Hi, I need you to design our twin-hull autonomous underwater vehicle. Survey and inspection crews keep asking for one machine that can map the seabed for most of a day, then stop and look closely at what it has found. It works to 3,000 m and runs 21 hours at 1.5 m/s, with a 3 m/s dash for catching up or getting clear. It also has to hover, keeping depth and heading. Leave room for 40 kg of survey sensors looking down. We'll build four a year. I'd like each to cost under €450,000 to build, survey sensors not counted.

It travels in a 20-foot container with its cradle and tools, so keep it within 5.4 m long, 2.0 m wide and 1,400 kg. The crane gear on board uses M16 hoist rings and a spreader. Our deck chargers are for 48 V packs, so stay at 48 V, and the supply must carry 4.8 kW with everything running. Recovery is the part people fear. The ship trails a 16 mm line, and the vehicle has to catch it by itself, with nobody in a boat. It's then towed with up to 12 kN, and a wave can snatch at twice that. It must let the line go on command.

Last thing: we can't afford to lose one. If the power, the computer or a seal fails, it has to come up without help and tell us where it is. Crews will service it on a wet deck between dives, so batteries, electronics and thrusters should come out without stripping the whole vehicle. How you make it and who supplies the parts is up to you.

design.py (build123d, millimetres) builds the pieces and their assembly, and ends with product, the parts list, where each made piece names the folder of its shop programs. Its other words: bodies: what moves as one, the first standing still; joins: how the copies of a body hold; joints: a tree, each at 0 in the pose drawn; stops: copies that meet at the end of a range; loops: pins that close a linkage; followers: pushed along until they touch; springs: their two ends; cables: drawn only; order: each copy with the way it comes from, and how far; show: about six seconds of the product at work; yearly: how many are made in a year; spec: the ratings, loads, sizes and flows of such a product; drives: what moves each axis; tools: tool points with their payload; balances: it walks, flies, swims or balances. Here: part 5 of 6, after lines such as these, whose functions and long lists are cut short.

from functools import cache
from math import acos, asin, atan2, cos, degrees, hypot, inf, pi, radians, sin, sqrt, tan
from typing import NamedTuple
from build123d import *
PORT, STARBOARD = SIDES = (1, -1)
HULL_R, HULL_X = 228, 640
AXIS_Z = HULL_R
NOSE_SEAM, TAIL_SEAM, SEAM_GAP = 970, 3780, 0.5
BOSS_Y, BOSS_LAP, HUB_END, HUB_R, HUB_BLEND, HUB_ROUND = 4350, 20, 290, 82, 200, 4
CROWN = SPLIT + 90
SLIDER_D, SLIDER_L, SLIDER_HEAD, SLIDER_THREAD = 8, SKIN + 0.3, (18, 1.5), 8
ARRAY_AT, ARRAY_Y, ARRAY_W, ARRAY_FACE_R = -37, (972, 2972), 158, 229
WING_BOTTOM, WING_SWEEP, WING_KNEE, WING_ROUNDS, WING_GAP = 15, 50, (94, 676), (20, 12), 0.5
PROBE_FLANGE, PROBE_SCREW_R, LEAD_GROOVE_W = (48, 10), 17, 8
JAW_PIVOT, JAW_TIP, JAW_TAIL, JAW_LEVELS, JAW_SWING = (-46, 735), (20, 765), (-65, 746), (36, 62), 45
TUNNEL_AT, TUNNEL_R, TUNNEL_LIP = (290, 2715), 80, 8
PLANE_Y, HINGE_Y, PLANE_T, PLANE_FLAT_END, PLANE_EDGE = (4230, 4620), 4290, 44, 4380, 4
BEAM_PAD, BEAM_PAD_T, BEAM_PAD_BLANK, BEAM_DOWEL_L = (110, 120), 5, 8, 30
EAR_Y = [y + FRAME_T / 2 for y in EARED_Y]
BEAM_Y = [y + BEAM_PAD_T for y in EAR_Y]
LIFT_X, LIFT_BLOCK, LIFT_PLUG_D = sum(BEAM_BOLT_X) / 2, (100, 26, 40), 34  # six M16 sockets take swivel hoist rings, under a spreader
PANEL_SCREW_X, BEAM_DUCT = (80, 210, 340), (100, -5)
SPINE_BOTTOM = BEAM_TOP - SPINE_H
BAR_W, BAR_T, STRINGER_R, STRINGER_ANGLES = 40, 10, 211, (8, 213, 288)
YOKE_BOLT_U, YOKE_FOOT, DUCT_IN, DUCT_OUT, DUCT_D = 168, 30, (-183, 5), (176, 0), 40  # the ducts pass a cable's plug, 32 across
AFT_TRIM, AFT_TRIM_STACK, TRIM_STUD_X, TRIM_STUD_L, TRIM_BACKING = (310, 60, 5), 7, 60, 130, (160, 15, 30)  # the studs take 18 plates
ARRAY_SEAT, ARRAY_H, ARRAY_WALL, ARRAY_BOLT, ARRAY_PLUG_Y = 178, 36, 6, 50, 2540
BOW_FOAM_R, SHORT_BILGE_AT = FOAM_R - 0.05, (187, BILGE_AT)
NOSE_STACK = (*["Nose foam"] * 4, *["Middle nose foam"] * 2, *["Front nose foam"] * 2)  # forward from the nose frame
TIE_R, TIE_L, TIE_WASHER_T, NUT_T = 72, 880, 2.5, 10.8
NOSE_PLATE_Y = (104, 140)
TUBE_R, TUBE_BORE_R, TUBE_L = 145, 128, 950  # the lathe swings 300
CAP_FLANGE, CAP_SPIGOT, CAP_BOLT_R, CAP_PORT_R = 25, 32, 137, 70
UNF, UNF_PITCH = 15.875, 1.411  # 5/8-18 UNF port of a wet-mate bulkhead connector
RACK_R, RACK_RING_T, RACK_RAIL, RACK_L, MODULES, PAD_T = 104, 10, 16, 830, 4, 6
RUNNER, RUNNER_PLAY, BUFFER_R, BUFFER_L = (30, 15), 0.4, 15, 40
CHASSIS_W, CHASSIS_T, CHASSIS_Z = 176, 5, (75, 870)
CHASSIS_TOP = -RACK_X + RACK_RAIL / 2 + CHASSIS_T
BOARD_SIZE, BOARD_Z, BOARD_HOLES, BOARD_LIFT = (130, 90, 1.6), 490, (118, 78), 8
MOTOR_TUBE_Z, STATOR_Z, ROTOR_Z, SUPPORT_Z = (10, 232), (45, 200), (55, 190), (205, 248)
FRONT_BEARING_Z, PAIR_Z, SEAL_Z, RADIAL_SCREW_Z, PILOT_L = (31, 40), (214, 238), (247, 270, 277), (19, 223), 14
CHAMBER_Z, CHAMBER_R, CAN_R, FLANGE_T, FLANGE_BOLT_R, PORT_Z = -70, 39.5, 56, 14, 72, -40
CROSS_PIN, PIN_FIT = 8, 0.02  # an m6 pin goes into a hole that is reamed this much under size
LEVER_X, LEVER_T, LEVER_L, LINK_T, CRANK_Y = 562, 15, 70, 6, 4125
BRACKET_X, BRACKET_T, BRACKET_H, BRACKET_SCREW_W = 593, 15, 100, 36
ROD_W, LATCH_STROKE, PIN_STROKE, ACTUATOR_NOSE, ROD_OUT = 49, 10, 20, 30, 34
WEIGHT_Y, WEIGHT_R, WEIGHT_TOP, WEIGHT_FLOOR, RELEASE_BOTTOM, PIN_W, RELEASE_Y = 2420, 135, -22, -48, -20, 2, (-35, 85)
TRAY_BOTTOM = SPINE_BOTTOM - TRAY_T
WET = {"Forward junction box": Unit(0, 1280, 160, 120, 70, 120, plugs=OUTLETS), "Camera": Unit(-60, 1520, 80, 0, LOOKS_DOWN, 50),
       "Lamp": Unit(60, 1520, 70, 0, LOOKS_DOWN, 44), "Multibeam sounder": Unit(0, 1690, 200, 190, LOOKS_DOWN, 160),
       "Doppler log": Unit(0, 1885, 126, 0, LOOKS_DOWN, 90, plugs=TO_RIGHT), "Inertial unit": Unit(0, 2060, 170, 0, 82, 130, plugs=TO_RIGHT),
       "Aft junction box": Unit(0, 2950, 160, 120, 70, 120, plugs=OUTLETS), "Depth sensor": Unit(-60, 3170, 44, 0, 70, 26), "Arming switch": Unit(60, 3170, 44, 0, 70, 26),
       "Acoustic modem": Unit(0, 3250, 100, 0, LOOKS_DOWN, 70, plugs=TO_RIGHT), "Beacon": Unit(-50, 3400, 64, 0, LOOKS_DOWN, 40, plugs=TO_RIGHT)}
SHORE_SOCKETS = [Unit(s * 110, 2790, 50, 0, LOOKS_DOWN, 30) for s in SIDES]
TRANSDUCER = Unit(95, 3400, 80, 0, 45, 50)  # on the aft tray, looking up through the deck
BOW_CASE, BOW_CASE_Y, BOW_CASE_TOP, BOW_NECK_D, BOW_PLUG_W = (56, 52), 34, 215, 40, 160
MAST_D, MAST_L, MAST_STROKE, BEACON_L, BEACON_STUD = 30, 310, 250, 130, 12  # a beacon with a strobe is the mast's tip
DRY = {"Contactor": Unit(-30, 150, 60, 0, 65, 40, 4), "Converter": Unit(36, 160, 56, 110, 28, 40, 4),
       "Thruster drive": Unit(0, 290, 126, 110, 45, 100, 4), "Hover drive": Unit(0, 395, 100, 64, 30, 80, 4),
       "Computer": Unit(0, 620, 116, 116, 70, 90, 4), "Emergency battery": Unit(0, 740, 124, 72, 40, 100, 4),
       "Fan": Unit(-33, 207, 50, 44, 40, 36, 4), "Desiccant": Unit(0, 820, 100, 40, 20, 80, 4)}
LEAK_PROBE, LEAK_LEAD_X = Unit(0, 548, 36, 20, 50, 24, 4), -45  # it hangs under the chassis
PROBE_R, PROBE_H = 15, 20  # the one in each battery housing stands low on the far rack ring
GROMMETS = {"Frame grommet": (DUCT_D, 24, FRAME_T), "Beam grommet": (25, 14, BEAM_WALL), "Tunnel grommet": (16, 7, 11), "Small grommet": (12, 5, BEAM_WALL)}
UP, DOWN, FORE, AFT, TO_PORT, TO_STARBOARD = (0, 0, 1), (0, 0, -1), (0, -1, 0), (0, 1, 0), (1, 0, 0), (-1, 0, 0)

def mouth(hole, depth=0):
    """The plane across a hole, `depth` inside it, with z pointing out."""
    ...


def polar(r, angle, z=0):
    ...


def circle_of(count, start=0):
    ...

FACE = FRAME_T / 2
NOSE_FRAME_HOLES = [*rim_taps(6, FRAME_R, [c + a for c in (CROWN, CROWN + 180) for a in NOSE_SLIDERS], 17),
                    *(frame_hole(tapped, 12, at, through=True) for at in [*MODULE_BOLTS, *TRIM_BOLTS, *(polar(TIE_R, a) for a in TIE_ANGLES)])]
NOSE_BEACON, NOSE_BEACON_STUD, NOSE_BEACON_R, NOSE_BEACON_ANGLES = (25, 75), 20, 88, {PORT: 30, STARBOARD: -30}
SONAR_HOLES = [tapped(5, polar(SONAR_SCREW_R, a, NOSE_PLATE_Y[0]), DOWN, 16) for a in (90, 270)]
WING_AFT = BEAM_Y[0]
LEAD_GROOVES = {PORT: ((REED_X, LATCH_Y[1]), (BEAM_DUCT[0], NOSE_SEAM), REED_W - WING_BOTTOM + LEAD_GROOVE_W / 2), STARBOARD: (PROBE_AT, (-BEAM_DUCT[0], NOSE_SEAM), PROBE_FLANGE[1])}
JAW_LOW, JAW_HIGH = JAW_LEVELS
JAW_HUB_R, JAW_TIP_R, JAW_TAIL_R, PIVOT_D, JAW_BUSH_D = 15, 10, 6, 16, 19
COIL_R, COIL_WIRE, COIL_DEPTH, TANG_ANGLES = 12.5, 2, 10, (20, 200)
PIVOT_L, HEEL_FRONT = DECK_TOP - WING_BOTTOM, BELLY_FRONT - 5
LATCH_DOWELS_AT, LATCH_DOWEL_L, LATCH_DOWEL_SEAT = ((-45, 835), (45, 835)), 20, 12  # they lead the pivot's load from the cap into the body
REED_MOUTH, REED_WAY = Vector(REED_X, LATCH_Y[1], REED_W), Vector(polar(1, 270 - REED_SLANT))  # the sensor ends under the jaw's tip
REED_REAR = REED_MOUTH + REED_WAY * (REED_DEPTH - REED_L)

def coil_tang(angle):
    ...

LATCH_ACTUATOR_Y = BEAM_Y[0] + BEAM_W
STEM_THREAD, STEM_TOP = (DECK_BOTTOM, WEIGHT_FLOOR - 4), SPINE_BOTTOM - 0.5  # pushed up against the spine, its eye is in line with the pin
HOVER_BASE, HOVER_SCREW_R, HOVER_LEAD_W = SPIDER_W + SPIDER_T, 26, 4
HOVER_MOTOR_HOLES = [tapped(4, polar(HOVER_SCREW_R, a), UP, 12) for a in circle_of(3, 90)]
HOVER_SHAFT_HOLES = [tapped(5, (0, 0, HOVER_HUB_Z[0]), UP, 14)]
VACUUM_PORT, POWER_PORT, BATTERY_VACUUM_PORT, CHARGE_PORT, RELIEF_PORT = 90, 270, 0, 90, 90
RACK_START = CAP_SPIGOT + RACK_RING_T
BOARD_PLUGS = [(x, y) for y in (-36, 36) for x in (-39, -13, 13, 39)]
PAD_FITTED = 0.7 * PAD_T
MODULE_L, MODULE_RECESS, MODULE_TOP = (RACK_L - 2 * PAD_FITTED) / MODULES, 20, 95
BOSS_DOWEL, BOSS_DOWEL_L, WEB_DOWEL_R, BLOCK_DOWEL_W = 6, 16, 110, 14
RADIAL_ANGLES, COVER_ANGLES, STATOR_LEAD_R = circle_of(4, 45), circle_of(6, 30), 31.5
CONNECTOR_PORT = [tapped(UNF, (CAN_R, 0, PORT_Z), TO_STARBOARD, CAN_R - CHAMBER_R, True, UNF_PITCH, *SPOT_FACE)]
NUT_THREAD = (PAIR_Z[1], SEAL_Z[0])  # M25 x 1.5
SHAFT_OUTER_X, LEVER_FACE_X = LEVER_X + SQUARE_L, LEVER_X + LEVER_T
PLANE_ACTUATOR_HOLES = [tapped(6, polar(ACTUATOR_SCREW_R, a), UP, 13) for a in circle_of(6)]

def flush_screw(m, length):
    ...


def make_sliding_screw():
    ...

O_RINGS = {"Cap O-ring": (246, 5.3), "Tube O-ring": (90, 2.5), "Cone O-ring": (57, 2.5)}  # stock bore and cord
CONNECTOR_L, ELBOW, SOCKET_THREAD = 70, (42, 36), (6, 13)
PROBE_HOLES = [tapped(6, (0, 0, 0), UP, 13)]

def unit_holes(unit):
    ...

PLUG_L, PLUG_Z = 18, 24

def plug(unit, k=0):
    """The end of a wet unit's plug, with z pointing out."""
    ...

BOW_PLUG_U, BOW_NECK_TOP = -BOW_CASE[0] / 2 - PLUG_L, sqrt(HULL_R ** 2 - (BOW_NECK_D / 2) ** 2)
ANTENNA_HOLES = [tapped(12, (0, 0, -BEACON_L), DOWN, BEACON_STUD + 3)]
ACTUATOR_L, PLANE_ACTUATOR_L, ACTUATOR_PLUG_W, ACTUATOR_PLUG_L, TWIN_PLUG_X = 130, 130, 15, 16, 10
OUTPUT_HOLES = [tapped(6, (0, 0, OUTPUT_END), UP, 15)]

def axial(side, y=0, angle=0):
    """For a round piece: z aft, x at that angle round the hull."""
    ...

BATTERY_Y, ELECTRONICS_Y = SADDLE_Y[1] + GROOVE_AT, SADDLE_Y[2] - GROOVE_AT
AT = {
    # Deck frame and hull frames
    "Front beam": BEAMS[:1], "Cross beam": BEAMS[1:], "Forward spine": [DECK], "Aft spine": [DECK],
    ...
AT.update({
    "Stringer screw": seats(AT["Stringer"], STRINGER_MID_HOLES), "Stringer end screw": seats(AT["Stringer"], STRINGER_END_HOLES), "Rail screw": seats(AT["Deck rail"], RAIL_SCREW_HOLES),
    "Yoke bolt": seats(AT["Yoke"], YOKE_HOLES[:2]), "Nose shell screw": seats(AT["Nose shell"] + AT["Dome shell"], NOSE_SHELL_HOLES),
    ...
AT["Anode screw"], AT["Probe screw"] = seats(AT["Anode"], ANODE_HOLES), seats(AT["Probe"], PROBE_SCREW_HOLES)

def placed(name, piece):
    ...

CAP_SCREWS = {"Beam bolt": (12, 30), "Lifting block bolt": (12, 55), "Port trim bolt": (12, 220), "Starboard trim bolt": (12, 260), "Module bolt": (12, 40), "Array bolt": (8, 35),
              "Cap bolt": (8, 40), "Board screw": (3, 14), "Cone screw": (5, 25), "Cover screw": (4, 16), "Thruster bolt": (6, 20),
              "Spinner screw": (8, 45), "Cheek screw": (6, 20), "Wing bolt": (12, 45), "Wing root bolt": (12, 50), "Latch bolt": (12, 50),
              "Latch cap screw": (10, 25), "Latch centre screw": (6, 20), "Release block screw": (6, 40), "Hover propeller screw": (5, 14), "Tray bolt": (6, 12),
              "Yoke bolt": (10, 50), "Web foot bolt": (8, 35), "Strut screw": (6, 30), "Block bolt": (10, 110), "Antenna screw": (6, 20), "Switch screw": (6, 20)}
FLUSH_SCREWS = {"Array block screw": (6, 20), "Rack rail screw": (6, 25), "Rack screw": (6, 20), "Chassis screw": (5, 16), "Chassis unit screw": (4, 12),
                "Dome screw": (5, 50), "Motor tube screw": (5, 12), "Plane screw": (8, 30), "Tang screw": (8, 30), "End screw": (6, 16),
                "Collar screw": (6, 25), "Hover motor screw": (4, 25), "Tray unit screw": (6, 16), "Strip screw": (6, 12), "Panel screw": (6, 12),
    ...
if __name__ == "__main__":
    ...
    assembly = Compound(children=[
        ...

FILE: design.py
        *placed("Outer shell screw", flush_screw(*FLUSH_SCREWS["Outer shell screw"])),  # Outer shell screw
        *placed("Deck tail screw", flush_screw(*FLUSH_SCREWS["Deck tail screw"])),  # Deck tail screw
        *placed("Web screw", flush_screw(*FLUSH_SCREWS["Web screw"])),  # Web screw
        *placed("Bracket screw", flush_screw(*FLUSH_SCREWS["Bracket screw"])),  # Bracket screw
        *placed("Actuator screw", flush_screw(*FLUSH_SCREWS["Actuator screw"])),  # Actuator screw
        *placed("Anode screw", flush_screw(*FLUSH_SCREWS["Anode screw"])),  # Anode screw
        *placed("End screw", flush_screw(*FLUSH_SCREWS["End screw"])),  # End screw
        *placed("Backing screw", flush_screw(*FLUSH_SCREWS["Backing screw"])),  # Backing screw
        *placed("Leak probe screw", flush_screw(*FLUSH_SCREWS["Leak probe screw"])),  # Leak probe screw
        *placed("Buffer screw", flush_screw(*FLUSH_SCREWS["Buffer screw"])),  # Buffer screw
        *placed("Probe screw", flush_screw(*FLUSH_SCREWS["Probe screw"])),  # Probe screw
        *placed("Skin sliding screw", make_sliding_screw()),  # Skin sliding screw
        *placed("Panel sliding screw", make_sliding_screw()),  # Panel sliding screw
        *placed("Belly sliding screw", make_sliding_screw()),  # Belly sliding screw
        *placed("Nose sliding screw", make_sliding_screw()),  # Nose sliding screw
        *placed("Inner sliding screw", make_sliding_screw()),  # Inner sliding screw
        *placed("Outer sliding screw", make_sliding_screw()),  # Outer sliding screw
    ])

# ---------------------------------------------------------------- pieces
YELLOW, RED, BLACK, SLATE = "#c9cd2e paint", "#c8323c paint", "black paint", "#6f7884 paint"
GREY, LIGHT_GREY, HARD_ANODISED, STAINLESS = "aluminium", "light grey paint", "dark grey anodised aluminium", "stainless steel"
YELLOW_PLASTIC, BLACK_PLASTIC, WHITE_PLASTIC, DOME_BLUE, ORANGE = "#c9cd2e plastic", "black plastic", "white plastic", "#0b1c3c plastic", "#e08a2c plastic"


def made(material, finish, *names):
    return {name: {"folder": name.lower().replace(" ", "_").replace("-", "_"), "material": material, "finish": finish} for name in names}


def bought(what, grams, finish=BLACK_PLASTIC, material="aluminium", threads=()):
    return {"bought": what, "grams": grams, "finish": finish, "material": material, **({"threads": [*threads]} if threads else {})}


def thread(male, d, pitch, start, end):
    return {"male": male, "d": d, "pitch": pitch, "from": [*Vector(start)], "to": [*Vector(end)]}


def stud(d, pitch, z0, z1):
    return thread(True, d, pitch, (0, 0, z0), (0, 0, z1))


def taps(holes):
    return [thread(False, h.d, h.pitch, mouth(h, h.seat).origin, mouth(h, h.depth).origin) for h in holes if h.kind == "tapped"]


JUNCTION_BOX = ("oil-filled junction box, twelve wet-mate outlets, 24 V 10 A", 2400)
WET_UNITS = {"Forward junction box": JUNCTION_BOX, "Aft junction box": JUNCTION_BOX, "Camera": ("subsea camera 24 V 6 W", 900),
             "Lamp": ("subsea LED strobe lamp 24 V 20 W", 700), "Multibeam sounder": ("multibeam echo sounder 400 kHz 24 V 60 W", 9500),
             "Doppler log": ("Doppler velocity log 500 kHz 24 V 4 W", 2700), "Inertial unit": ("fibre-optic inertial unit 24 V 15 W", 4600),
             "Depth sensor": ("pressure sensor 400 bar, 0.01%, with serial and 0 to 5 V outputs, 24 V 0.5 W", 400),
             "Arming switch": ("subsea pressure switch, two poles, shuts above 0.3 bar, proof 400 bar, 24 V 2 A", 350),
             "Acoustic modem": ("acoustic modem 24 V 40 W, with a battery of its own for the transponder", 1900),
             "Beacon": ("emergency locator beacon 37.5 kHz with its own battery for 30 days, charged from 24 V 1 W", 600)}
DRY_UNITS = {"Contactor": ("DC contactor 48 V 100 A with 80 A fuse and fused outlets of 25 and 8 A, coil 24 V 2 W", 430), "Converter": ("isolated DC converter 48 V to 24 V 300 W with 12 A fuse", 380),
             "Thruster drive": ("brushless motor drive 48 V 60 A with Hall inputs and CAN", 900), "Hover drive": ("brushless motor drive 48 V 20 A with Hall inputs and CAN", 260),
             "Computer": ("PC/104 computer stack with CAN and Ethernet, 24 V 25 W", 950),
             "Emergency battery": ("NiMH emergency battery 24 V 2 Ah with charger and fuse", 700), "Fan": ("blower 24 V 3 W", 70), "Desiccant": ("silica-gel desiccant cartridge", 80)}
PLANE_ACTUATOR = "oil-filled rotary actuator 48 V 150 W: brushless motor, size 25 strain wave 160:1, absolute encoder and drive"
LINEAR_ACTUATOR = f"oil-filled linear actuator 24 V 15 W, 500 N, stroke {LATCH_STROKE}, with a self-locking screw and end switches"
RELEASE_ACTUATOR = f"oil-filled linear actuator with two isolated motors of 24 V 15 W, either of which works it, 500 N, stroke {PIN_STROKE}, with a self-locking screw and end switches"
MAST = f"retractable antenna mast for GNSS and radio, with its oil-filled linear actuator 24 V 15 W, 100 N, stroke {MAST_STROKE}, with a self-locking screw and end switches"
SLIDING_SCREW = f"low-head shoulder screw {SLIDER_D} x {SLIDER_L:g}, M6, head {SLIDER_HEAD[0]}"
HOVER_MOTOR = "oil-filled brushless thruster motor 48 V 350 W with Hall sensors, bearings and seal"
MAIN_MOTOR, SHAFT_SEAL = "frameless brushless motor 94 x 155, 48 V 1500 W, with Hall sensors", "mechanical shaft seal 20 x 35, silicon carbide"
THRUST_BEARING = "angular contact ball bearing 7005, 25 x 47 x 12"
A4 = {"material": "stainless steel 316", "finish": STAINLESS}
PAINTED_HEADS = {"Strip screw": {"finish": SLATE}, "Plane screw": {"finish": BLACK}, "Tang screw": {"finish": BLACK},
                 **dict.fromkeys(("Panel screw", "Belly screw", "Tunnel screw", "Skin screw", "Nose shell screw", "Inner shell screw", "Outer shell screw", "Deck tail screw"), {"finish": YELLOW})}

PIECES = {
    **made("aluminium 6061-T6", GREY, "Front beam", "Cross beam", "Forward spine", "Aft spine", "Deck rib", "Front bulkhead", "Aft bulkhead", "Saddle", "Beam saddle",
           "Yoke", "Stringer", "Deck rail", "Nose frame", "Tail frame", "Tail web", "Rack ring", "Rack rail", "Chassis", "Payload tray", "Aft tray", "Stock block",
           "Actuator bracket", "Latch backing", "Lifting block", "Beam pad", "Trim backing"),
    **made("aluminium 6061-T6", LIGHT_GREY, "Array rail", "Array end block"),
    **made("aluminium 6061-T6", SLATE, "Centre strip", "Latch body", "Latch cap"),
    **made("aluminium 7075-T6", HARD_ANODISED, "Pressure tube", "Battery cap", "Electronics cap", "Blank cap"),
    **made("aluminium 6061-T6", HARD_ANODISED, "Thruster end cap", "Motor tube", "Bearing support", "Motor collar", "Spinner", "Tang plate"),
    **made("aluminium 6061-T6", YELLOW, "Tail boss", "Output cone"),
    **made("aluminium 6061-T6", RED, "Jaw"),
    **made("aluminium 5052-H32", BLACK, "Guard ring", "Guard strut"),
    **made("ABS", YELLOW, "Nose shell", "Dome shell", "Outer tail shell", "Inner tail shell", "Port upper skin", "Starboard upper skin", "Port lower skin",
           "Starboard lower skin", "Port deck panel", "Starboard deck panel", "Belly cover", "Deck tail"),
    **made("PA12", YELLOW, "Port cheek", "Starboard cheek", "Stub"),
    **made("HDPE", YELLOW_PLASTIC, "Port swept edge", "Starboard swept edge"),
    **made("HDPE", BLACK_PLASTIC, "Stern plane"),
    **made("PVC", YELLOW_PLASTIC, "Tunnel", "Canister"),
    **made("PVC", DOME_BLUE, "Dome collar"),
    **made("resin", DOME_BLUE, "Dome"),
    **made("PA12", BLACK_PLASTIC, "Port propeller", "Starboard propeller", "Hover propeller"),
    **made("acetal (POM)", BLACK_PLASTIC, "Nose bulkhead", "Compensator cover", "Battery rail", "Release block"),
    **made("acetal (POM)", WHITE_PLASTIC, "Plunger", "Wet bush", "Plane bush", "Jaw bush"),
    **made("stainless steel 316", STAINLESS, "Propeller shaft", "Plane shaft", "Stock tube", "Lever", "Push rod", "Release bolt", "Weight spring", "Compensator spring"),
    **made("phosphor bronze", "bronze", "Link", "Release pin"),
    **made("mild steel S235", "zinc steel", "Trim weight", "Aft trim weight"),
    **made("mild steel S235", YELLOW, "Drop weight"),
    **made("rubber CR", "black rubber", "Saddle liner"),
    **made("foam", "black rubber", "Module pad", "Rail pad"),
    **made("FR4", "green plastic", "Stop-mode board"),
    **made("foam", ORANGE, "Crown foam", "Short crown foam", "Aft crown foam", "Keel foam", "Forward deck foam", "Middle deck foam", "Aft deck foam", "Side foam",
           "Nose foam", "Middle nose foam", "Front nose foam", "Tail foam", "Aft tail foam", "Tail wedge foam", "Bow foam", "Bilge foam", "Short keel foam",
           "Short bilge foam", "Short side foam", "Spine foam", "Centre foam", "Deck tail foam", "Flank foam", "Tail flank foam", "Aft flank foam"),
    **{name: {"bought": f"ISO4762 M{m}x{length}", **A4} for name, (m, length) in CAP_SCREWS.items()},
    **{name: {"bought": f"ISO10642 M{m}x{length}", **A4, **PAINTED_HEADS.get(name, {})} for name, (m, length) in FLUSH_SCREWS.items()},
    **{name: {"bought": size, **A4} for name, size in {
        "Beam dowel": f"ISO2338 10x{BEAM_DOWEL_L}", "Tail dowel": "ISO2338 10x24", "Boss dowel": f"ISO2338 {BOSS_DOWEL}x{BOSS_DOWEL_L}", "Drive pin": f"ISO2338 {CROSS_PIN}x40",
        "Tie rod": f"ROD M12x{TIE_L}", "Tie washer": "ISO7089 M12", "Tie nut": "ISO4032 M12",
        "Trim stud": f"ROD M12x{TRIM_STUD_L}", "Aft trim washer": "ISO7089 M12", "Aft trim nut": "ISO4032 M12", "Latch dowel": f"ISO2338 10x{LATCH_DOWEL_L}",
        "Trim washer": "ISO7089 M12", "Stock set screw": "ISO4026 M8x12"}.items()},
    **{name: {"bought": size} for name, size in {
        "Jaw magnet": "MAGNET 6x3", "Front bearing inner": "BEARING 6002", "Front bearing outer": "BEARING 6002", **{name: f"ORING {bore}x{cord}" for name, (bore, cord) in O_RINGS.items()}}.items()},
    **{name: bought(*WET_UNITS[name], threads=taps(unit_holes(unit))) for name, unit in WET.items()},
    **{name: bought(*DRY_UNITS[name], threads=taps(unit_holes(unit))) for name, unit in DRY.items()},
    **{name: bought(f"rubber grommet for a hole of {hole}, bore {bore}, {length} long", round(hole * length / 80 + 0.5), "black rubber", "rubber CR") for name, (hole, bore, length) in GROMMETS.items()},
    "Leak probe": bought("leak probe with two electrodes, 5 V", 30, material="acetal", threads=taps(unit_holes(LEAK_PROBE))),
    "Battery leak probe": bought("leak probe with two electrodes, round, 5 V", 20, material="acetal", threads=taps(PROBE_HOLES)),
    "Buffer": bought(f"rubber buffer {2 * BUFFER_R} x {BUFFER_L}, 55 Shore A, tapped M6", 45, "black rubber", "rubber NR", taps(PROBE_HOLES)),
    "Mast": bought(MAST, 2100, YELLOW), "Antenna": bought(MAST, 220, YELLOW_PLASTIC, "polyurethane", taps(ANTENNA_HOLES)),
    "Surface beacon": bought("self-contained GNSS and satellite beacon with strobe, on its own cells for 30 days, which starts at the surface; rated for 3,000 m", 200, "clear", "polycarbonate",
                             [stud(12, 1.75, -BEACON_L, -BEACON_L - BEACON_STUD)]),
    "Nose beacon": bought("self-contained GNSS and satellite beacon 50 x 75 with M10 stud, on its own cells for 30 days, which starts at the surface; rated for 3,000 m", 200, ORANGE, "polycarbonate",
                          [stud(10, 1.5, 0, -NOSE_BEACON_STUD)]),
    "Main switch": bought("subsea magnetic stop switch, two poles, 24 V 3 A", 750, YELLOW),
    "Modem transducer": bought("transducer for the acoustic modem, 20 to 30 kHz", 400, threads=taps(unit_holes(TRANSDUCER))),
    "Shore socket": bought("wet-mate charging socket with dummy plug and blocking diode, 55 V 30 A", 350, threads=taps(unit_holes(SHORE_SOCKETS[0]))),
    "Flank array": bought("side-looking sonar array 2000 long, 24 V 30 W", 17000, "#1a1a4a plastic", "polyurethane"),
    "Forward sonar": bought("obstacle-avoidance sonar 24 V 10 W", 900, threads=taps(SONAR_HOLES)),
    "Probe": bought("conductivity and temperature probe, flanged, with its lead at the side, 24 V 1 W", 90, YELLOW_PLASTIC, "acetal"),
    "Battery module": bought("lithium-ion battery module 48 V 60 Ah with protection board, fuse and thermistor", 19500, "#2a4f9a plastic", "cells"),
    "Connector": bought("wet-mate bulkhead connector with keyed plug and O-ring, 5/8-18 UNF, 300 V 100 A", 160, "black rubber", "stainless steel 316", [stud(UNF, UNF_PITCH, 0, -18)]),
    "Thruster connector": bought("low wet-mate bulkhead socket with O-ring, 5/8-18 UNF, 300 V 60 A", 50, STAINLESS, "stainless steel 316", [stud(UNF, UNF_PITCH, 0, -9), stud(20, 1.5, *SOCKET_THREAD)]),
    "Thruster plug": bought("keyed wet-mate elbow plug with locking sleeve, 300 V 60 A", 120, "black rubber", "stainless steel 316",
                            [thread(False, 20, 1.5, (0, 0, SOCKET_THREAD[0]), (0, 0, SOCKET_THREAD[1] + 1))]),
    "Relief valve": bought("pressure relief valve with O-ring, 5/8-18 UNF, opens at 0.7 bar, holds 400 bar from outside", 60, STAINLESS, "stainless steel 316", [stud(UNF, UNF_PITCH, 0, -16)]),
    "Lifting plug": bought(f"nylon blanking screw M16 x 20, flat head {LIFT_PLUG_D}", 10, YELLOW_PLASTIC, "PA6", [stud(16, 2, 0, -20)]),
    **{f"{sheet} sliding screw": bought(SLIDING_SCREW, 6, YELLOW, "stainless steel 316", [stud(6, 1, 0, -SLIDER_THREAD)]) for sheet in ("Skin", "Panel", "Belly", "Nose", "Inner", "Outer")},
    "End washer": bought("countersunk shaft-end washer 32 x 4, for M6", 23, STAINLESS, "stainless steel 316"),
    "Bearing shim": bought("DIN 988 shim ring 37 x 47 x 0.5", 2.6, "steel", "steel"),
    "Vacuum plug": bought("vacuum test plug with O-ring, 5/8-18 UNF", 50, STAINLESS, "stainless steel 316", [stud(UNF, UNF_PITCH, 0, -16)]),
    "Oil plug": bought("DIN 906 sealing plug M10x1", 5, STAINLESS, "stainless steel 316", [stud(10, 1, 0, -8)]),
    "Anode": bought("zinc disc anode 56 x 15", 220, "zinc", "zinc"),
    "Board spacer": bought("nylon spacer 3.2 x 6 x 8", 0.2, WHITE_PLASTIC, "PA6"),
    "Compression limiter": bought("headed compression limiter for M6, 9 outside", 8, STAINLESS, "stainless steel 316"),
    "Hover washer": bought("DIN 7349 thick washer M5", 2.5, STAINLESS, "stainless steel 316"),
    "Link screw": bought("ISO 7379 shoulder screw 8 x 8, M6", 10, STAINLESS, "stainless steel 316", [stud(6, 1, 0, -11)]),
    "Locknut": bought("KM5 bearing locknut M25x1.5", 28, "steel", "steel", [thread(False, 25, 1.5, (0, 0, PAIR_Z[1]), (0, 0, PAIR_Z[1] + 7))]),
    "Stator": bought(MAIN_MOTOR, 5000, "copper", "electrical steel"), "Rotor": bought(MAIN_MOTOR, 1600, "steel", "steel"),
    "Thrust bearing inner": bought(THRUST_BEARING, 28, "steel", "bearing steel 100Cr6"), "Thrust bearing outer": bought(THRUST_BEARING, 50, "steel", "bearing steel 100Cr6"),
    "Seal seat": bought(SHAFT_SEAL, 15, material="silicon carbide"), "Seal head": bought(SHAFT_SEAL, 45, STAINLESS, "stainless steel 316"),
    "Diaphragm": bought("rolling diaphragm for a bore of 79 and a piston of 70, with a beaded rim, fabric-reinforced", 18, "black rubber", "rubber NBR"),
    "Plane actuator": bought(PLANE_ACTUATOR, 3100, threads=taps(PLANE_ACTUATOR_HOLES)), "Plane actuator output": bought(PLANE_ACTUATOR, 250, STAINLESS, "stainless steel 316", taps(OUTPUT_HOLES)),
    "Linear actuator": bought(LINEAR_ACTUATOR, 480, threads=[stud(20, 1.5, 0, ACTUATOR_NOSE)]),
    "Release actuator": bought(RELEASE_ACTUATOR, 650, threads=[stud(20, 1.5, 0, ACTUATOR_NOSE)]),
    **{name: bought(unit, 30, STAINLESS, "stainless steel 316", [stud(5, 0.8, ROD_OUT, ROD_OUT + 8)]) for name, unit in (("Actuator rod", LINEAR_ACTUATOR), ("Release actuator rod", RELEASE_ACTUATOR))},
    "Corroding nut": bought("galvanic timed release nut M12, which lets go after three days in sea water", 3.5, "zinc", "magnesium", [thread(False, 12, 1.75, (0, 0, 0), (0, 0, NUT_T))]),
    "Hover motor": bought(HOVER_MOTOR, 980, threads=taps(HOVER_MOTOR_HOLES)), "Hover motor shaft": bought(HOVER_MOTOR, 60, STAINLESS, "stainless steel 316", taps(HOVER_SHAFT_HOLES)),
    "Jaw pivot": {"bought": f"ISO2338 {PIVOT_D}x{PIVOT_L}", "material": "duplex stainless steel 1.4462", "finish": STAINLESS},
    "Jaw spring": bought("torsion spring 2 x 25, 3.5 coils, axial tangs, wound up 25 degrees", 7, STAINLESS, "stainless steel 316"),
    "Jaw sensor": bought("potted reed sensor 8 x 38, 24 V", 6, material="acetal"),
}
PIECES["Propeller shaft"]["threads"] = [stud(25, 1.5, *NUT_THREAD)]
PIECES["Release bolt"]["threads"] = [stud(12, 1.75, *STEM_THREAD)]
PIECES["Nose frame"]["threads"] = taps(NOSE_FRAME_HOLES)


# ---------------------------------------------------------------- copies, bodies and joins
def copies(*names, side=0, y=(-inf, inf)):
    """The copies of those pieces; of one side, or between two stations, if asked."""
    return [f"{name}-{k}" for name in names for k, place in enumerate(AT[name], 1) if side * place.position.X >= 0 and y[0] <= place.position.Y <= y[1]]


def joined(how, firsts, seconds):
    """Joins each of the first copies to its share of the second."""
    return [[copy, seconds[k * len(seconds) // len(firsts)], how] for k, copy in enumerate(firsts)]


HAND = {PORT: "port", STARBOARD: "starboard"}
NUMBER = {PORT: 1, STARBOARD: 2}
FORE_OF_WEIGHT, AT_WEIGHT = (0, BEAM_Y[1]), (BEAM_Y[1], inf)

BODIES = {
    "vehicle": copies("Front beam"),
    **{f"{HAND[s]} rotor": copies("Propeller shaft", "Rotor", "Locknut", "Seal head", "Spinner", "Spinner screw", "Drive pin", "Front bearing inner", "Thrust bearing inner",
                                  "Port propeller", "Starboard propeller", side=s) for s in SIDES},
    **{f"{HAND[s]} hover rotor": copies("Hover motor shaft", "Hover propeller", "Hover washer", "Hover propeller screw", side=s) for s in SIDES},
    "plane": [*copies("Stern plane", "Plane shaft", "Tang plate", "Tang screw", "Plane screw"), *copies("End washer", "End screw", y=(HINGE_Y - 1, inf)), "Lever-2", "Link screw-2"],
    "crank": ["Plane actuator output-1", "Lever-1", "End washer-1", "End screw-1", "Link screw-1"], "link": ["Link-1"],
    "jaw": copies("Jaw", "Jaw bush", "Jaw magnet"), "push rod": ["Actuator rod-1", "Push rod-1"],
    "pin": copies("Release actuator rod", "Release pin"), "weight": copies("Drop weight", "Release bolt", "Corroding nut"), "antenna": copies("Antenna", "Surface beacon"),
}

JOINS = [
    *(["Forward spine-1", beam, "weld"] for beam in ("Front beam-1", "Cross beam-1")), *joined("weld", copies("Cross beam"), ["Aft spine-1"]),
    *joined("weld", copies("Beam pad"), copies("Front beam", "Cross beam")), *joined("weld", copies("Deck rib"), ["Cross beam-2"]), *joined("weld", copies("Guard strut"), copies("Guard ring")),
    *(j for s in SIDES for j in joined("press", copies("Beam dowel", side=s), copies("Front bulkhead", "Beam saddle", side=s))),
    *joined("glue", copies("Stator"), copies("Motor tube")), *joined("glue", copies("Rotor"), copies("Propeller shaft")),
    *(j for inner in ("Front bearing inner", "Thrust bearing inner", "Seal head", "Drive pin") for j in joined("press", copies(inner), copies("Propeller shaft"))),
    # What turns is set with thread locker; so are the other screws, which aren't listed
    *(j for fastener in ("Locknut", "Spinner screw") for j in joined("glue", copies(fastener), copies("Propeller shaft"))),
    *joined("glue", copies("Hover propeller screw"), copies("Hover motor shaft")), *joined("glue", copies("Link screw"), copies("Lever")),
    *(j for insert in ("Seal seat", "Wet bush") for j in joined("press", copies(insert), copies("Output cone"))),
    *joined("press", copies("Plane bush"), copies("Stock tube")), *joined("glue", copies("Stub"), copies("Stock tube")),
    *joined("press", copies("Tail dowel"), copies("Tail frame")), *joined("press", copies("Boss dowel"), copies("Tail boss")),
    *joined("glue", copies("End screw"), ["Plane actuator output-1", *copies("Plane shaft")]),
    *joined("press", copies("Tunnel grommet"), copies("Tunnel")), *joined("press", copies("Beam grommet"), ["Front beam-1", "Front beam-1", "Cross beam-1"]),
    *joined("press", copies("Small grommet"), copies("Chassis")),
    *([copy, *copies("Saddle", "Beam saddle", "Aft bulkhead", "Tail frame", side=place.position.X, y=(place.position.Y - FACE - 1, place.position.Y + FACE + 1)), "press"]
      for copy, place in zip(copies("Frame grommet"), AT["Frame grommet"])),
    *joined("glue", copies("Rail pad"), copies("Battery module")), *joined("glue", copies("Saddle liner"), copies("Pressure tube")[::2] + copies("Pressure tube")[1::2]),
    *joined("press", copies("Latch dowel"), ["Latch body-1"]),
    ["Jaw pivot-1", "Latch body-1", "press"], ["Jaw bush-1", "Jaw-1", "press"], ["Jaw magnet-1", "Jaw-1", "glue"], ["Jaw sensor-1", "Latch body-1", "glue"],
    ["Dome-1", "Dome collar-1", "glue"], *joined("glue", copies("Forward deck foam", "Middle deck foam", "Aft deck foam", "Centre foam", "Canister"), ["Belly cover-1"]),
    *(j for name in ("Crown foam", "Short crown foam", "Aft crown foam") for j in joined("glue", copies(name), copies("Port upper skin", "Starboard upper skin"))),
    *(j for s in SIDES for j in joined("glue", copies("Keel foam", "Short keel foam", side=s), copies("Port lower skin", "Starboard lower skin", side=s))),
    *(j for s in SIDES for j in joined("glue", copies("Tail foam", "Aft tail foam", side=s), copies("Tail frame", "Tail foam", side=s))),
    *(j for name in ("Side foam", "Short side foam") for j in joined("glue", copies(name), copies("Deck rail")[1::2])),
    *joined("glue", copies("Tail wedge foam"), copies("Aft tail foam")), *joined("glue", copies("Bow foam"), copies("Short crown foam")),
    *(j for name in ("Bilge foam", "Short bilge foam") for j in joined("glue", copies(name), copies("Beam saddle")[1::2])),
    *(j for name, y in (("Forward spine", FORE_OF_WEIGHT), ("Aft spine", AT_WEIGHT)) for j in joined("glue", copies("Spine foam", y=y), copies(name))),
    *joined("glue", copies("Deck tail foam"), ["Cross beam-2"]), *joined("glue", copies("Flank foam"), copies("Stringer")[::len(STRINGER_ANGLES)]),
    *joined("glue", copies("Tail flank foam", "Aft flank foam"), copies("Aft tail foam", "Tail flank foam")), *joined("glue", copies("Trim stud"), ["Trim backing-1"]),
]


# ---------------------------------------------------------------- axes
def spot(x, y, w):
    return [x, y, AXIS_Z + w]


def joint(name, kind, moves, at, axis, on="vehicle", **more):
    return {"name": name, "type": kind, "on": on, "moves": moves, "at": at, "axis": axis, **more}


PLANE_SWING, WEIGHT_FALL = 25, 45

JOINTS = [
    *(joint(f"{HAND[s]} propeller", "hinge", f"{HAND[s]} rotor", spot(s * HULL_X, BOSS_Y + PAIR_Z[0], 0), AFT) for s in SIDES),
    *(joint(f"{HAND[s]} hover", "hinge", f"{HAND[s]} hover rotor", spot(s * TUNNEL_AT[0], TUNNEL_AT[1], HOVER_BASE), UP) for s in SIDES),
    joint("plane crank", "hinge", "crank", spot(BRACKET_X, CRANK_Y, 0), TO_PORT, range=[-PLANE_SWING, PLANE_SWING]),
    joint("plane link", "hinge", "link", spot(LEVER_FACE_X, CRANK_Y, LEVER_L), TO_PORT, on="crank"),
    joint("stern plane", "hinge", "plane", spot(0, HINGE_Y, 0), TO_PORT),
    # The jaw is an off-load gate: a pull on the line holds it shut, and it is opened once the line is slack
    joint("latch", "slide", "push rod", spot(JAW_TAIL[0], LATCH_ACTUATOR_Y, ROD_W), FORE, range=[0, LATCH_STROKE]),
    joint("jaw", "hinge", "jaw", spot(*JAW_PIVOT, ROD_W), UP, range=[0, JAW_SWING]),
    joint("release", "slide", "pin", spot(0, WEIGHT_Y + RELEASE_Y[1], PIN_W), AFT, range=[0, PIN_STROKE]),
    joint("drop", "slide", "weight", spot(0, WEIGHT_Y, 0), DOWN, range=[0, WEIGHT_FALL], after={"release": PIN_STROKE}, comes_out=True, holds_by=["Release pin-1", "Release bolt-1"]),
    joint("mast", "slide", "antenna", spot(HULL_X, EAR_Y[0] + BOW_CASE_Y, BOW_NECK_TOP), UP, range=[0, MAST_STROKE]),
]
LINEAR_UNITS = {"latch": ("Linear actuator", "Actuator rod"), "release": ("Release actuator", "Release actuator rod")}
DRIVES = [
    *({"joint": f"{HAND[s]} propeller", "by": copies("Stator", "Rotor", side=s), "rated": 15, "peak": 24, "speed": 5700} for s in SIDES),
    *({"joint": f"{HAND[s]} hover", "by": copies("Hover motor", "Hover motor shaft", side=s), "rated": 1.4, "peak": 2.8, "speed": 12000} for s in SIDES),
    {"joint": "plane crank", "by": copies("Plane actuator", "Plane actuator output"), "rated": 100, "peak": 150, "speed": 30},
    {"joint": "mast", "by": copies("Mast", "Antenna"), "rated": 100, "peak": 150, "speed": 40},
    *({"joint": name, "by": copies(*unit), "rated": 500, "peak": 650, "speed": 8} for name, unit in LINEAR_UNITS.items()),
]
SPRINGS = [
    {"copy": "Jaw spring-1", "from": ["vehicle", spot(*coil_tang(TANG_ANGLES[1]), JAW_LOW - COIL_DEPTH - 4)], "to": ["jaw", spot(*coil_tang(TANG_ANGLES[0]), JAW_LOW + 6)]},
    {"copy": "Weight spring-1", "from": ["vehicle", spot(0, WEIGHT_Y, RELEASE_BOTTOM)], "to": ["weight", spot(0, WEIGHT_Y, WEIGHT_FLOOR)]},
]


# ---------------------------------------------------------------- cables
def cable(d, *corners, finish="black rubber"):
    """A cable along straight runs, with bends of 3.5 diameters' radius."""
    corners = [Vector(c) for c in corners]
    ways = [(b - a).normalized() for a, b in zip(corners, corners[1:])]
    marks = [(corners[0], ways[0])]
    for corner, into, out in zip(corners[1:], ways, ways[1:]):
        setback = 3.5 * d * tan(radians(into.get_angle(out)) / 2)
        marks += [(corner - into * setback, into), (corner + out * setback, out)]
    marks.append((corners[-1], ways[-1]))
    return {"d": d, "finish": finish, "through": [["vehicle", [round(c, 2) for c in at], [round(c, 4) for c in way]] for at, way in marks]}


def in_hull(side, *points):
    """Points given as (outboard, up, y)."""
    return [spot(side * (HULL_X + u), y, w) for u, w, y in points]


def in_deck(*points):
    return [spot(*p) for p in points]


def outlet(name, k=0):
    return (AT[name][0] * plug({**WET, "Modem transducer": TRANSDUCER}[name], k)).position


def lane(name, k, x, box, j):
    """From a unit's side plug along a lane under the tray to a junction box."""
    start, end = outlet(name, k), outlet(box, j)
    return cable(6, start, (x, start.Y, start.Z), (x, end.Y, end.Z), end)


def bowed(name, box, k):
    """From a unit to the outlet that faces it, with slack to draw either plug."""
    start, end, (straight, drop) = outlet(name), outlet(box, k), (14, 28)
    return cable(6, start, start - (0, straight, 0), start - (0, straight + drop, drop), end + (0, straight + drop, -drop), end + (0, straight, 0), end)


def from_bow(side, k):
    """From the mast or the main switch, behind the front beam to the forward junction box."""
    y, crossing, end = EAR_Y[0] + BOW_CASE_Y, 1058, outlet(FORWARD_BOX, k)
    return cable(6, *in_hull(side, (BOW_PLUG_U, BOW_PLUG_W, y), (-120, BOW_PLUG_W, y), (-150, OUTLET_W, crossing)), (side * 130, crossing, end.Z), (side * 130, end.Y, end.Z), end)


PLUG_Y = ELECTRONICS_Y - CAP_FLANGE - CONNECTOR_L
CROSSING_Y, OUTLET_W = 2582, TRAY_BOTTOM - PLUG_Z
THRUSTER_PORT, SPARE_PORT, LINK_PORT, TRUNK_PORT, HOVER_PORT, ARRAY_PORT = 0, 45, 135, 180, 225, 315
POLES, CONNECTOR_END = ("red rubber", "black rubber"), 18 - CAP_FLANGE
FORWARD_BOX, AFT_BOX = "Forward junction box", "Aft junction box"


def from_port(side, angle, y):
    return in_hull(side, polar(CAP_PORT_R, angle, PLUG_Y), polar(CAP_PORT_R, angle, y))


def hull_cables(s):
    duct, elbow = DUCT_OUT[0], (CAN_R - CONNECTOR_PORT[0].seat + ELBOW[0], 0, BOSS_Y + PORT_Z - ELBOW[1])
    battery_plug, shore = BATTERY_Y + CAP_FLANGE + CONNECTOR_L, (AT["Shore socket"][NUMBER[s] - 1] * plug(SHORE_SOCKETS[0])).position
    stator = ((CHAMBER_R + 1, PORT_Z), (-STATOR_LEAD_R, PORT_Z), (-STATOR_LEAD_R, STATOR_Z[0]))
    return [cable(14, *from_port(s, POWER_PORT, battery_plug)),
            cable(10, *in_hull(s, (0, CAP_PORT_R, battery_plug), (0, CAP_PORT_R, 2470), (-150, 18, 2568)), *in_deck((shore.X, 2568, 18), (shore.X, 2660, 18), (shore.X, 2705, OUTLET_W)), shore),
            cable(12, *from_port(s, THRUSTER_PORT, 2600), *in_hull(s, (duct, -5, 2600), (duct, -5, 4080), (*elbow[:2], 4230), elbow)),
            cable(7, *in_hull(s, *((r, 0, BOSS_Y + z) for r, z in stator)), finish=POLES[0]),
            cable(8, *from_port(s, ARRAY_PORT, 2620), *in_hull(s, *(polar(r, ARRAY_AT, y) for r, y in ((CAP_PORT_R, 2590), (CAP_PORT_R, ARRAY_PLUG_Y), (ARRAY_SEAT - 16, ARRAY_PLUG_Y))))),
            cable(7, *from_port(s, HOVER_PORT, CROSSING_Y), *in_deck((s * 440, CROSSING_Y, HOVER_LEAD_W), (s * TUNNEL_AT[0], CROSSING_Y, HOVER_LEAD_W), (s * TUNNEL_AT[0], TUNNEL_AT[1] - 50, HOVER_LEAD_W)))]


def battery_cables(housing):
    """Plus and minus from both connectors to the first module, and from each module to the next, in parallel; the leak probe's lead to the last."""
    first = RACK_START + PAD_FITTED
    runs = [(5.5, 2.9, polar(CAP_PORT_R, angle)[1], CONNECTOR_END, first + MODULE_RECESS) for angle in (POWER_PORT, CHARGE_PORT)]
    runs += [(5.5, 40, 0, first + k * MODULE_L, first + k * MODULE_L + MODULE_RECESS) for k in range(1, MODULES)]
    probe = RACK_START + RACK_L + RACK_RING_T + PROBE_H / 2
    leak = ((PROBE_R - RACK_R, probe), (-60, probe), (-60, first + MODULES * MODULE_L))
    return [*(cable(d, *((housing * Pos(s * x, y, z)).position for z in ends), finish=colour) for d, x, y, *ends in runs for s, colour in zip(SIDES, POLES)),
            cable(2, *((housing * Pos(0, y, z)).position for y, z in leak), finish=POLES[0])]


def in_groove(side, run):
    """So far along a swept edge's groove."""
    start, end, _ = LEAD_GROOVES[side]
    return Vector(*start, WING_BOTTOM + PROBE_FLANGE[1] / 2) + (Vector(end) - Vector(start)).normalized() * run


def to_duct(side):
    """Over the belly's lip, and down to the duct in the front beam."""
    start, end, _ = LEAD_GROOVES[side]
    return in_groove(side, (Vector(end) - Vector(start)).length - 16), (end[0], WING_AFT - 17, BEAM_DUCT[1])


def deck_cables():
    duct, (x, w) = DUCT_OUT[0], BEAM_DUCT
    fore, side, aft = outlet(FORWARD_BOX, 0), outlet(FORWARD_BOX, 9), outlet(AFT_BOX, 2)
    head, box, latch = outlet("Modem transducer"), outlet(AFT_BOX, 9), outlet(FORWARD_BOX, 2)
    second, release = outlet(FORWARD_BOX, 10), WEIGHT_Y + RELEASE_Y[1] + ACTUATOR_L + ACTUATOR_PLUG_L
    actuator = (BRACKET_X + BRACKET_T + PLANE_ACTUATOR_L + PLUG_L - HULL_X, ACTUATOR_PLUG_W, CRANK_Y)
    return [cable(8, *from_port(PORT, SPARE_PORT, 2570), *in_hull(PORT, (duct, 7, 2570), (duct, 7, 4070), (duct, *actuator[1:]), actuator)),
            from_bow(PORT, 11), from_bow(STARBOARD, 6),
            cable(8, *from_port(STARBOARD, SPARE_PORT, 2570), *in_hull(STARBOARD, (duct, 7, 2400), (duct, 7, 1070), (0, 0, 1070), (0, 0, NOSE_PLATE_Y[0] + 30))),
            cable(8, *from_port(PORT, LINK_PORT, 2598), *in_deck(*((k * far, 2598, high) for k, far, high in ((1, 200, 40), (1, 70, -35), (-1, 70, -35), (-1, 200, 40)))),
                  *reversed(from_port(STARBOARD, LINK_PORT, 2598))),
            cable(8, *from_port(PORT, TRUNK_PORT, 2568), *in_deck((420, 2568, -12), (x, 2568, -12), (x, 2300, w - 2.6), (x, 2170, w - 2.6), (130, 2080, w)), (130, side.Y, side.Z), side),
            cable(8, *from_port(STARBOARD, TRUNK_PORT, 2568), *in_deck((-420, 2568, -12)), (aft.X, 2568, AXIS_Z - 12), (aft.X, 2780, aft.Z), aft),
            *(bowed(name, FORWARD_BOX, k) for k, name in enumerate(("Camera", "Multibeam sounder", "Lamp"), 3)), bowed("Depth sensor", AFT_BOX, 3), bowed("Arming switch", AFT_BOX, 5),
            lane("Doppler log", 0, -126, FORWARD_BOX, 8), lane("Inertial unit", 0, -140, FORWARD_BOX, 7), lane("Acoustic modem", 0, -126, AFT_BOX, 8), lane("Beacon", 0, -140, AFT_BOX, 7),
            cable(6, head, *in_deck((head.X, 3325, SPINE_BOTTOM + PLUG_Z), (TRANSDUCER.x + 20, 3300, 40), (TRANSDUCER.x + 20, 3240, OUTLET_W), (126, 3150, OUTLET_W)), (126, box.Y, box.Z), box),
            cable(5, outlet(AFT_BOX, 1), *in_deck((0, 2800, OUTLET_W), (-TWIN_PLUG_X, 2740, PIN_W), (-TWIN_PLUG_X, release, PIN_W))),
            cable(5, second, (142, second.Y, second.Z), *in_deck((142, 2090, w), (x, 2185, w + 4.2), (x, 2300, w + 4.2), (60, 2400, PIN_W), (60, 2700, PIN_W),
                                                                (TWIN_PLUG_X, 2700, PIN_W), (TWIN_PLUG_X, release, PIN_W))),
            cable(5, *in_deck((JAW_TAIL[0], LATCH_ACTUATOR_Y + ACTUATOR_L + ACTUATOR_PLUG_L, ROD_W), (JAW_TAIL[0], 1215, ROD_W), (-110, 1215, ROD_W), (-110, 1155, 20), (latch.X, 1155, OUTLET_W)), latch),
            cable(4, *in_deck(REED_REAR, REED_MOUTH, *to_duct(PORT), (x, 1100, w), (fore.X, 1170, OUTLET_W)), fore),
            cable(4, *in_deck(in_groove(STARBOARD, PROBE_FLANGE[0] / 2), *to_duct(STARBOARD), (-x, 1085, w), (0, 1160, OUTLET_W)), outlet(FORWARD_BOX, 1))]


def dry_cables(chassis):
    """Inside an electronics housing: x and y on its chassis, z above it. Each lead arches over the units between its ends."""
    def end(name, offset):
        if name in DRY:
            return DRY[name].x + offset, DRY[name].y, CHASSIS_T + DRY[name].height
        return offset[0], BOARD_Z + offset[1], CHASSIS_T + BOARD_LIFT + BOARD_SIZE[2]

    def arch(d, first, last, high, finish=POLES[0]):
        return cable(d, *((chassis * Pos(p)).position for p in (first, (*first[:2], high), (*last[:2], high), last)), finish=finish)

    def lead(d, angle, last, high, shift=(0, 0), finish=POLES[0]):
        """From a connector; leads that share a port are shifted in its hole."""
        x, up, _ = polar(CAP_PORT_R, angle)
        x, up = side * x + shift[0], up - CHASSIS_TOP + CHASSIS_T + shift[1]
        run = ((x, CONNECTOR_END, up), (x, CAP_SPIGOT + 3.5 * d + 2, up), (x, 100, high), (*last[:2], high), last)
        return cable(d, *((chassis * Pos(p)).position for p in run), finish=finish)

    side = PORT if chassis.position.X > 0 else STARBOARD
    coil, supply, trunk, spare, leak, computer, heartbeat, reserve = (end("board", at) for at in BOARD_PLUGS)
    feed = Vector(end("Contactor", 4)) - (0, 6, 0) if side == PORT else spare  # for the plane's actuator or the forward sonar
    probe = ((-LEAK_PROBE.width / 2, LEAK_PROBE.y, -20), (LEAK_LEAD_X, LEAK_PROBE.y, -20), (LEAK_LEAD_X, LEAK_PROBE.y, 40), (*leak[:2], 40), leak)
    return [*(lead(5.5, POWER_PORT, end("Contactor", 18 + 3 * s), 100, (2.9 * s, 0), colour) for s, colour in zip(SIDES, POLES)),
            *(arch(5.5, end("Contactor", 3 * s - 18), end("Thruster drive", 3 * s - 40), 96, colour) for s, colour in zip(SIDES, POLES)),
            *(lead(5, THRUSTER_PORT, end("Thruster drive", 32 + 8 * k), 104 + 6 * k, polar(3.3, 90 - 120 * k)[:2]) for k in (-1, 0, 1)),
            arch(5, end("Contactor", -8), end("Hover drive", -30), 104), lead(5, HOVER_PORT, end("Hover drive", 25), 120),
            arch(3, end("Contactor", 8), end("Converter", -15), 84), arch(4, end("Converter", 15), supply, 80), arch(2, end("Converter", -8), end("Fan", 0), 60),
            arch(2, end("Converter", 5), end("Emergency battery", -30), 128),
            *(arch(2, (reserve[0] + 1.5 * s, *reserve[1:]), end("Emergency battery", 39 + 5 * s), 90, colour) for s, colour in zip(SIDES, POLES)),
            arch(2, end("Contactor", 0), coil, 112), cable(2, *((chassis * Pos(p)).position for p in probe), finish=POLES[0]),
            arch(3, computer, end("Computer", -12), 90), arch(2, heartbeat, end("Computer", 12), 90),
            lead(4, TRUNK_PORT, trunk, 122, (0, 2.5)), lead(3, TRUNK_PORT, end("Computer", -42), 116, (0, -2.5)),
            lead(4, SPARE_PORT, tuple(feed), 132, (0, -2.5)), lead(2, POWER_PORT, (leak[0] + 3, *leak[1:]), 150, (0, 4.5)), lead(2, SPARE_PORT, end("Computer", 42), 138, (0, 2.5)),
            lead(3, LINK_PORT, end("Computer", -30), 140, (0, 2.5)), lead(2, LINK_PORT, (trunk[0] + 4, *trunk[1:]), 134, (0, -2.5)), lead(3, ARRAY_PORT, end("Computer", 30), 144),
            arch(2, end("Computer", 0), end("Hover drive", 0), 98), arch(2, end("Hover drive", 8), end("Thruster drive", 8), 64)]


# ---------------------------------------------------------------- order of assembly
def put(way, travel, *names, **where):
    """A step for each piece; its copies go in together."""
    return [{"put": found, "from": way, "travel": travel} for name in names if (found := [name] if name[0] == "@" or name[-1].isdigit() else copies(name, **where))]


def put_each(way, travel, *names, **where):
    return put(way, travel, *copies(*names, **where))


def put_together(way, travel, *names):
    return [{"put": [*names], "from": way, "travel": travel}]


def out_of(copy):
    name, k = copy.rsplit("-", 1)
    return tuple(round(c, 5) + 0 for c in Plane(AT[name][int(k) - 1]).z_dir)


def screw(*names, travel=70, **where):
    """Steps for pieces that go in along their own axes; those that point the same way go in together."""
    found = [copy for name in names for copy in ([name] if name[-1].isdigit() else copies(name, **where))]
    return [{"put": [c for c in found if out_of(c) == way], "from": way, "travel": travel} for way in dict.fromkeys(map(out_of, found))]


def by_way(copy, *moves):
    return [{"put": [copy], "path": moves}]


def first(copy):
    return [{"put": [copy]}]


def group(name, *steps):
    return [{"group": name, "steps": sum(steps, [])}]


def outward(side, angle):
    return side * round(cos(radians(angle)), 5), 0, round(sin(radians(angle)), 5)


def frame_steps(s):
    (keel, *others), (upper, lower) = reversed(copies("Stringer", side=s)), copies("Deck rail", side=s)
    return [*put(outward(s, 0), 130, "Lifting block", side=s), *put(outward(s, 0), 500, "Front bulkhead", "Beam saddle", side=s), *screw("Beam dowel", "Beam bolt", "Lifting block bolt", side=s, travel=90), *put(outward(s, STRINGER_ANGLES[2]), 100, keel),
            *put(outward(s, STRINGER_ANGLES[2] - 180), 500, "Saddle", "Aft bulkhead", side=s), *(step for bar, a in zip(others, STRINGER_ANGLES[1::-1]) for step in put(outward(s, a), 100, bar)),
            *screw("Stringer screw", "Stringer end screw", side=s), *screw("Frame grommet", side=s, y=(0, TAIL_SEAM)),
            *(step for block, a in zip(copies("Short bilge foam", side=s), SHORT_BILGE_AT) for step in by_way(block, [120 * c for c in outward(s, a + 180)], (0, 0, 400))),
            *put(DOWN, 200, lower), *put(UP, 200, "Side foam", "Short side foam", upper, side=s), *screw("Rail screw", side=s),
            *put_together(AFT, 100, *copies("Mast", "Antenna", "Main switch", side=s)), *screw("Antenna screw", "Switch screw", side=s), *screw("Surface beacon", side=s, travel=200)]


def nose_steps(s):
    name, shells = f"{HAND[s]} nose", copies("Nose shell", "Dome shell", side=s)
    sonar = [put(FORE, 200, "Forward sonar", "Dome collar", "Dome"), screw("Dome screw")] if s == STARBOARD else []
    tip = group(f"{HAND[s]} tip", first(f"Nose bulkhead-{NUMBER[s]}"), *sonar, screw("Nose beacon", side=s))
    washers, nuts = ([copies(piece, side=s)[k:k + 3] for k in (0, 3, 6)] for piece in ("Tie washer", "Tie nut"))
    last = [step for ring in (washers[2], nuts[2]) for copy, a in zip(ring, circle_of(3))
            for step in by_way(copy, (0, -20, 0), [round(c, 1) for c in Plane(axial(s, 0, CROWN) * Rot(0, 0, a)).x_dir * 100])]
    return [*tip, *group(name, first(*copies("Nose frame", side=s)), put(FORE, 100, "Tie rod", side=s), put_each(FORE, 900, *dict.fromkeys(NOSE_STACK), side=s),
                         put_each(DOWN, 100, "Trim weight", side=s), screw("Trim washer", side=s), screw("Port trim bolt", "Starboard trim bolt", side=s, travel=270),
                         *(put_together(FORE, 600, *ring) for ring in (washers[0], nuts[0], nuts[1], washers[1])),
                         put(FORE, 100, f"@{HAND[s]} tip"), last, screw(*shells, travel=300), screw("Nose shell screw", "Nose sliding screw", side=s)),
            *put(FORE, 100, "@" + name), *screw("Module bolt", side=s, y=FORE_OF_WEIGHT)]


def thruster_steps(s):
    k, hand, at = NUMBER[s], HAND[s], {"side": s}
    pair = zip(copies("Thrust bearing inner", **at), copies("Thrust bearing outer", **at))
    seals = copies("Tube O-ring", **at)
    return [*group(f"{hand} end cap", first(f"Thruster end cap-{k}"), put(AFT, 30, seals[0]), put_together(AFT, 30, f"Front bearing inner-{k}", f"Front bearing outer-{k}")),
            *group(f"{hand} support", first(f"Bearing support-{k}"), put(FORE, 30, seals[1])),
            *group(f"{hand} shaft", first(f"Propeller shaft-{k}"), put(FORE, 200, "Rotor", **at), put(AFT, 200, f"@{hand} support"), *(put_together(AFT, 200, *rings) for rings in pair),
                   put(AFT, 200, "Bearing shim", "Locknut", "Seal head", **at)),
            *group(f"{hand} cone", first(f"Output cone-{k}"), put(FORE, 60, "Cone O-ring", "Seal seat", **at), put(AFT, 30, "Wet bush", **at)),
            *group(f"{hand} thruster", first(f"Motor tube-{k}"), put(FORE, 220, "Stator", **at), put(FORE, 60, f"@{hand} end cap"), put(AFT, 220, f"@{hand} shaft"), screw("Motor tube screw", **at),
                   put(AFT, 160, f"@{hand} cone"), screw("Cone screw", **at), put(FORE, 100, "Diaphragm", "Plunger", "Compensator spring", "Compensator cover", **at),
                   screw("Cover screw", "Oil plug", "Thruster connector", **at))]


def tail_steps(s):
    k, hand, at, inboard, outboard = NUMBER[s], HAND[s], {"side": s}, outward(s, 180), outward(s, 0)
    struts, bushes = copies("Guard strut", **at), copies("Plane bush", **at)
    drive = s == PORT
    crank = [*put_together(TO_PORT, 100, "Plane actuator-1", "Plane actuator output-1"), *screw("Actuator screw"), *put(TO_STARBOARD, 40, "Lever-1"), *screw("End washer-1"), *screw("End screw-1")]
    return [*thruster_steps(s),
            *group(f"{hand} tail frame", first(f"Tail frame-{k}"), screw("Tail dowel", "Frame grommet", y=(TAIL_SEAM, inf), **at), put(AFT, 100, "Actuator bracket") + screw("Bracket screw") if drive else [],
                   put_each(AFT, 400, "Tail foam", "Aft tail foam", **at), crank if drive else [], put(AFT, 100, "Tail wedge foam", **at)),
            *group(f"{hand} guard", first(f"Guard ring-{k}"), *(put(FORE, 100, strut) for strut in struts)),
            *group(f"{hand} stock", first(f"Stock tube-{k}"), put(inboard, 40, bushes[0]), put(outboard, 40, bushes[1]), put(inboard, 350, f"Stub-{k}")),
            *group(f"{hand} tail", first(f"Tail boss-{k}"), screw("Boss dowel", **at), put(FORE, 100, "Stock block", "Tail web", **at),
                   screw("Block bolt", "Web foot bolt", **at), screw("Anode", y=(TAIL_SEAM, inf), **at), screw("Anode screw", y=(TAIL_SEAM, inf), **at),
                   put(FORE, 560, f"@{hand} tail frame"), screw("Web screw", **at), put(inboard, 150, "Tail flank foam", "Aft flank foam", **at),
                   put(inboard, 250, "Inner tail shell", **at), screw("Inner shell screw", "Inner sliding screw", **at),
                   put(inboard, 120, f"@{hand} stock"), screw("Stock set screw", **at), put(inboard, 480, f"Plane shaft-{k}"), put(DOWN, 50, "Tang plate", **at), screw("Tang screw", **at),
                   put(outboard, 300, "Lever-2") if drive else [], put(outboard, 300, f"End washer-{k + 1}", f"End screw-{k + 1}"), put(TO_PORT, 10, "Link-1") + screw("Link screw", travel=25) if drive else [],
                   put(AFT, 450, f"@{hand} thruster"), screw("Thruster bolt", "Thruster plug", **at),
                   put(outboard, 250, "Outer tail shell", **at), screw("Outer shell screw", "Outer sliding screw", **at), put(AFT, 400, f"@{hand} guard"), screw("Strut screw", **at),
                   screw("Drive pin", travel=45, **at), put(AFT, 150, "Port propeller", "Starboard propeller", "Spinner", **at), screw("Spinner screw", **at)),
            *put(AFT, 100, f"@{hand} tail"), *screw("Module bolt", side=s, y=AT_WEIGHT)]


def housing_steps(s, battery):
    way, back, start = (FORE, AFT, BATTERY_Y) if battery else (AFT, FORE, ELECTRONICS_Y)
    span = lambda a, b: {"side": s, "y": sorted(start + way[1] * z for z in (a, b))}
    near, far, whole = span(-100, TUBE_L / 2), span(TUBE_L / 2, TUBE_L + 45), span(-100, TUBE_L + 45)
    name = f"{HAND[s]} {'battery' if battery else 'electronics'}"
    chassis = [] if battery else group(f"{name} chassis", first(*copies("Chassis", side=s)), put(UP, 100, "Small grommet", *DRY, "Board spacer", "Stop-mode board", **whole),
                                       put(DOWN, 100, "Leak probe", side=s), screw("Chassis unit screw", "Board screw", side=s))
    if battery:
        load, pads = put(way, RACK_L, "Module pad", **near), copies("Rail pad", side=s)
        for k, module in enumerate(copies("Battery module", side=s)):
            load += group(f"{name} module {k + 1}", first(module), put(way, MODULE_L, *pads[2 * k:2 * k + 2])) + put(way, RACK_L, f"@{name} module {k + 1}")
        load += put(way, 50, "Module pad", **far)
        load += group(f"{name} far ring", first(*copies("Rack ring", **far)), put(way, 50, "Battery leak probe", "Buffer", side=s), screw("Leak probe screw", "Buffer screw", side=s))
        load += put(way, 50, f"@{name} far ring")
    else:
        load = put(way, RACK_L, f"@{name} chassis") + screw("Chassis screw", side=s, travel=30) + put(way, 50, "Rack ring", **far)
    return [*chassis, *group(f"{name} rack", first(*copies("Rack ring", **near)), put(way, 50, "Rack rail", "Battery rail", **near), screw("Rack rail screw", **near)),
            *group(f"{name} blank cap", first(*copies("Blank cap", **far)), put(back, 60, "Cap O-ring", **far), screw("Anode", "Relief valve", **far), screw("Anode screw", **far)),
            *group(name, first(*copies("Battery cap" if battery else "Electronics cap", side=s)), put(way, 60, "Cap O-ring", **near), screw("Connector", "Vacuum plug", **near),
                   put(way, 50, f"@{name} rack"), screw("Rack screw", **near), load, screw("Rack rail screw", **far),
                   put(way, TUBE_L, "Pressure tube", **near), put(way, 60, f"@{name} blank cap"), screw("Cap bolt", **whole),
                   [{"put": copies("Saddle liner", **whole), "in_place": "wound"}]),
            *put(UP, 400, "@" + name)]
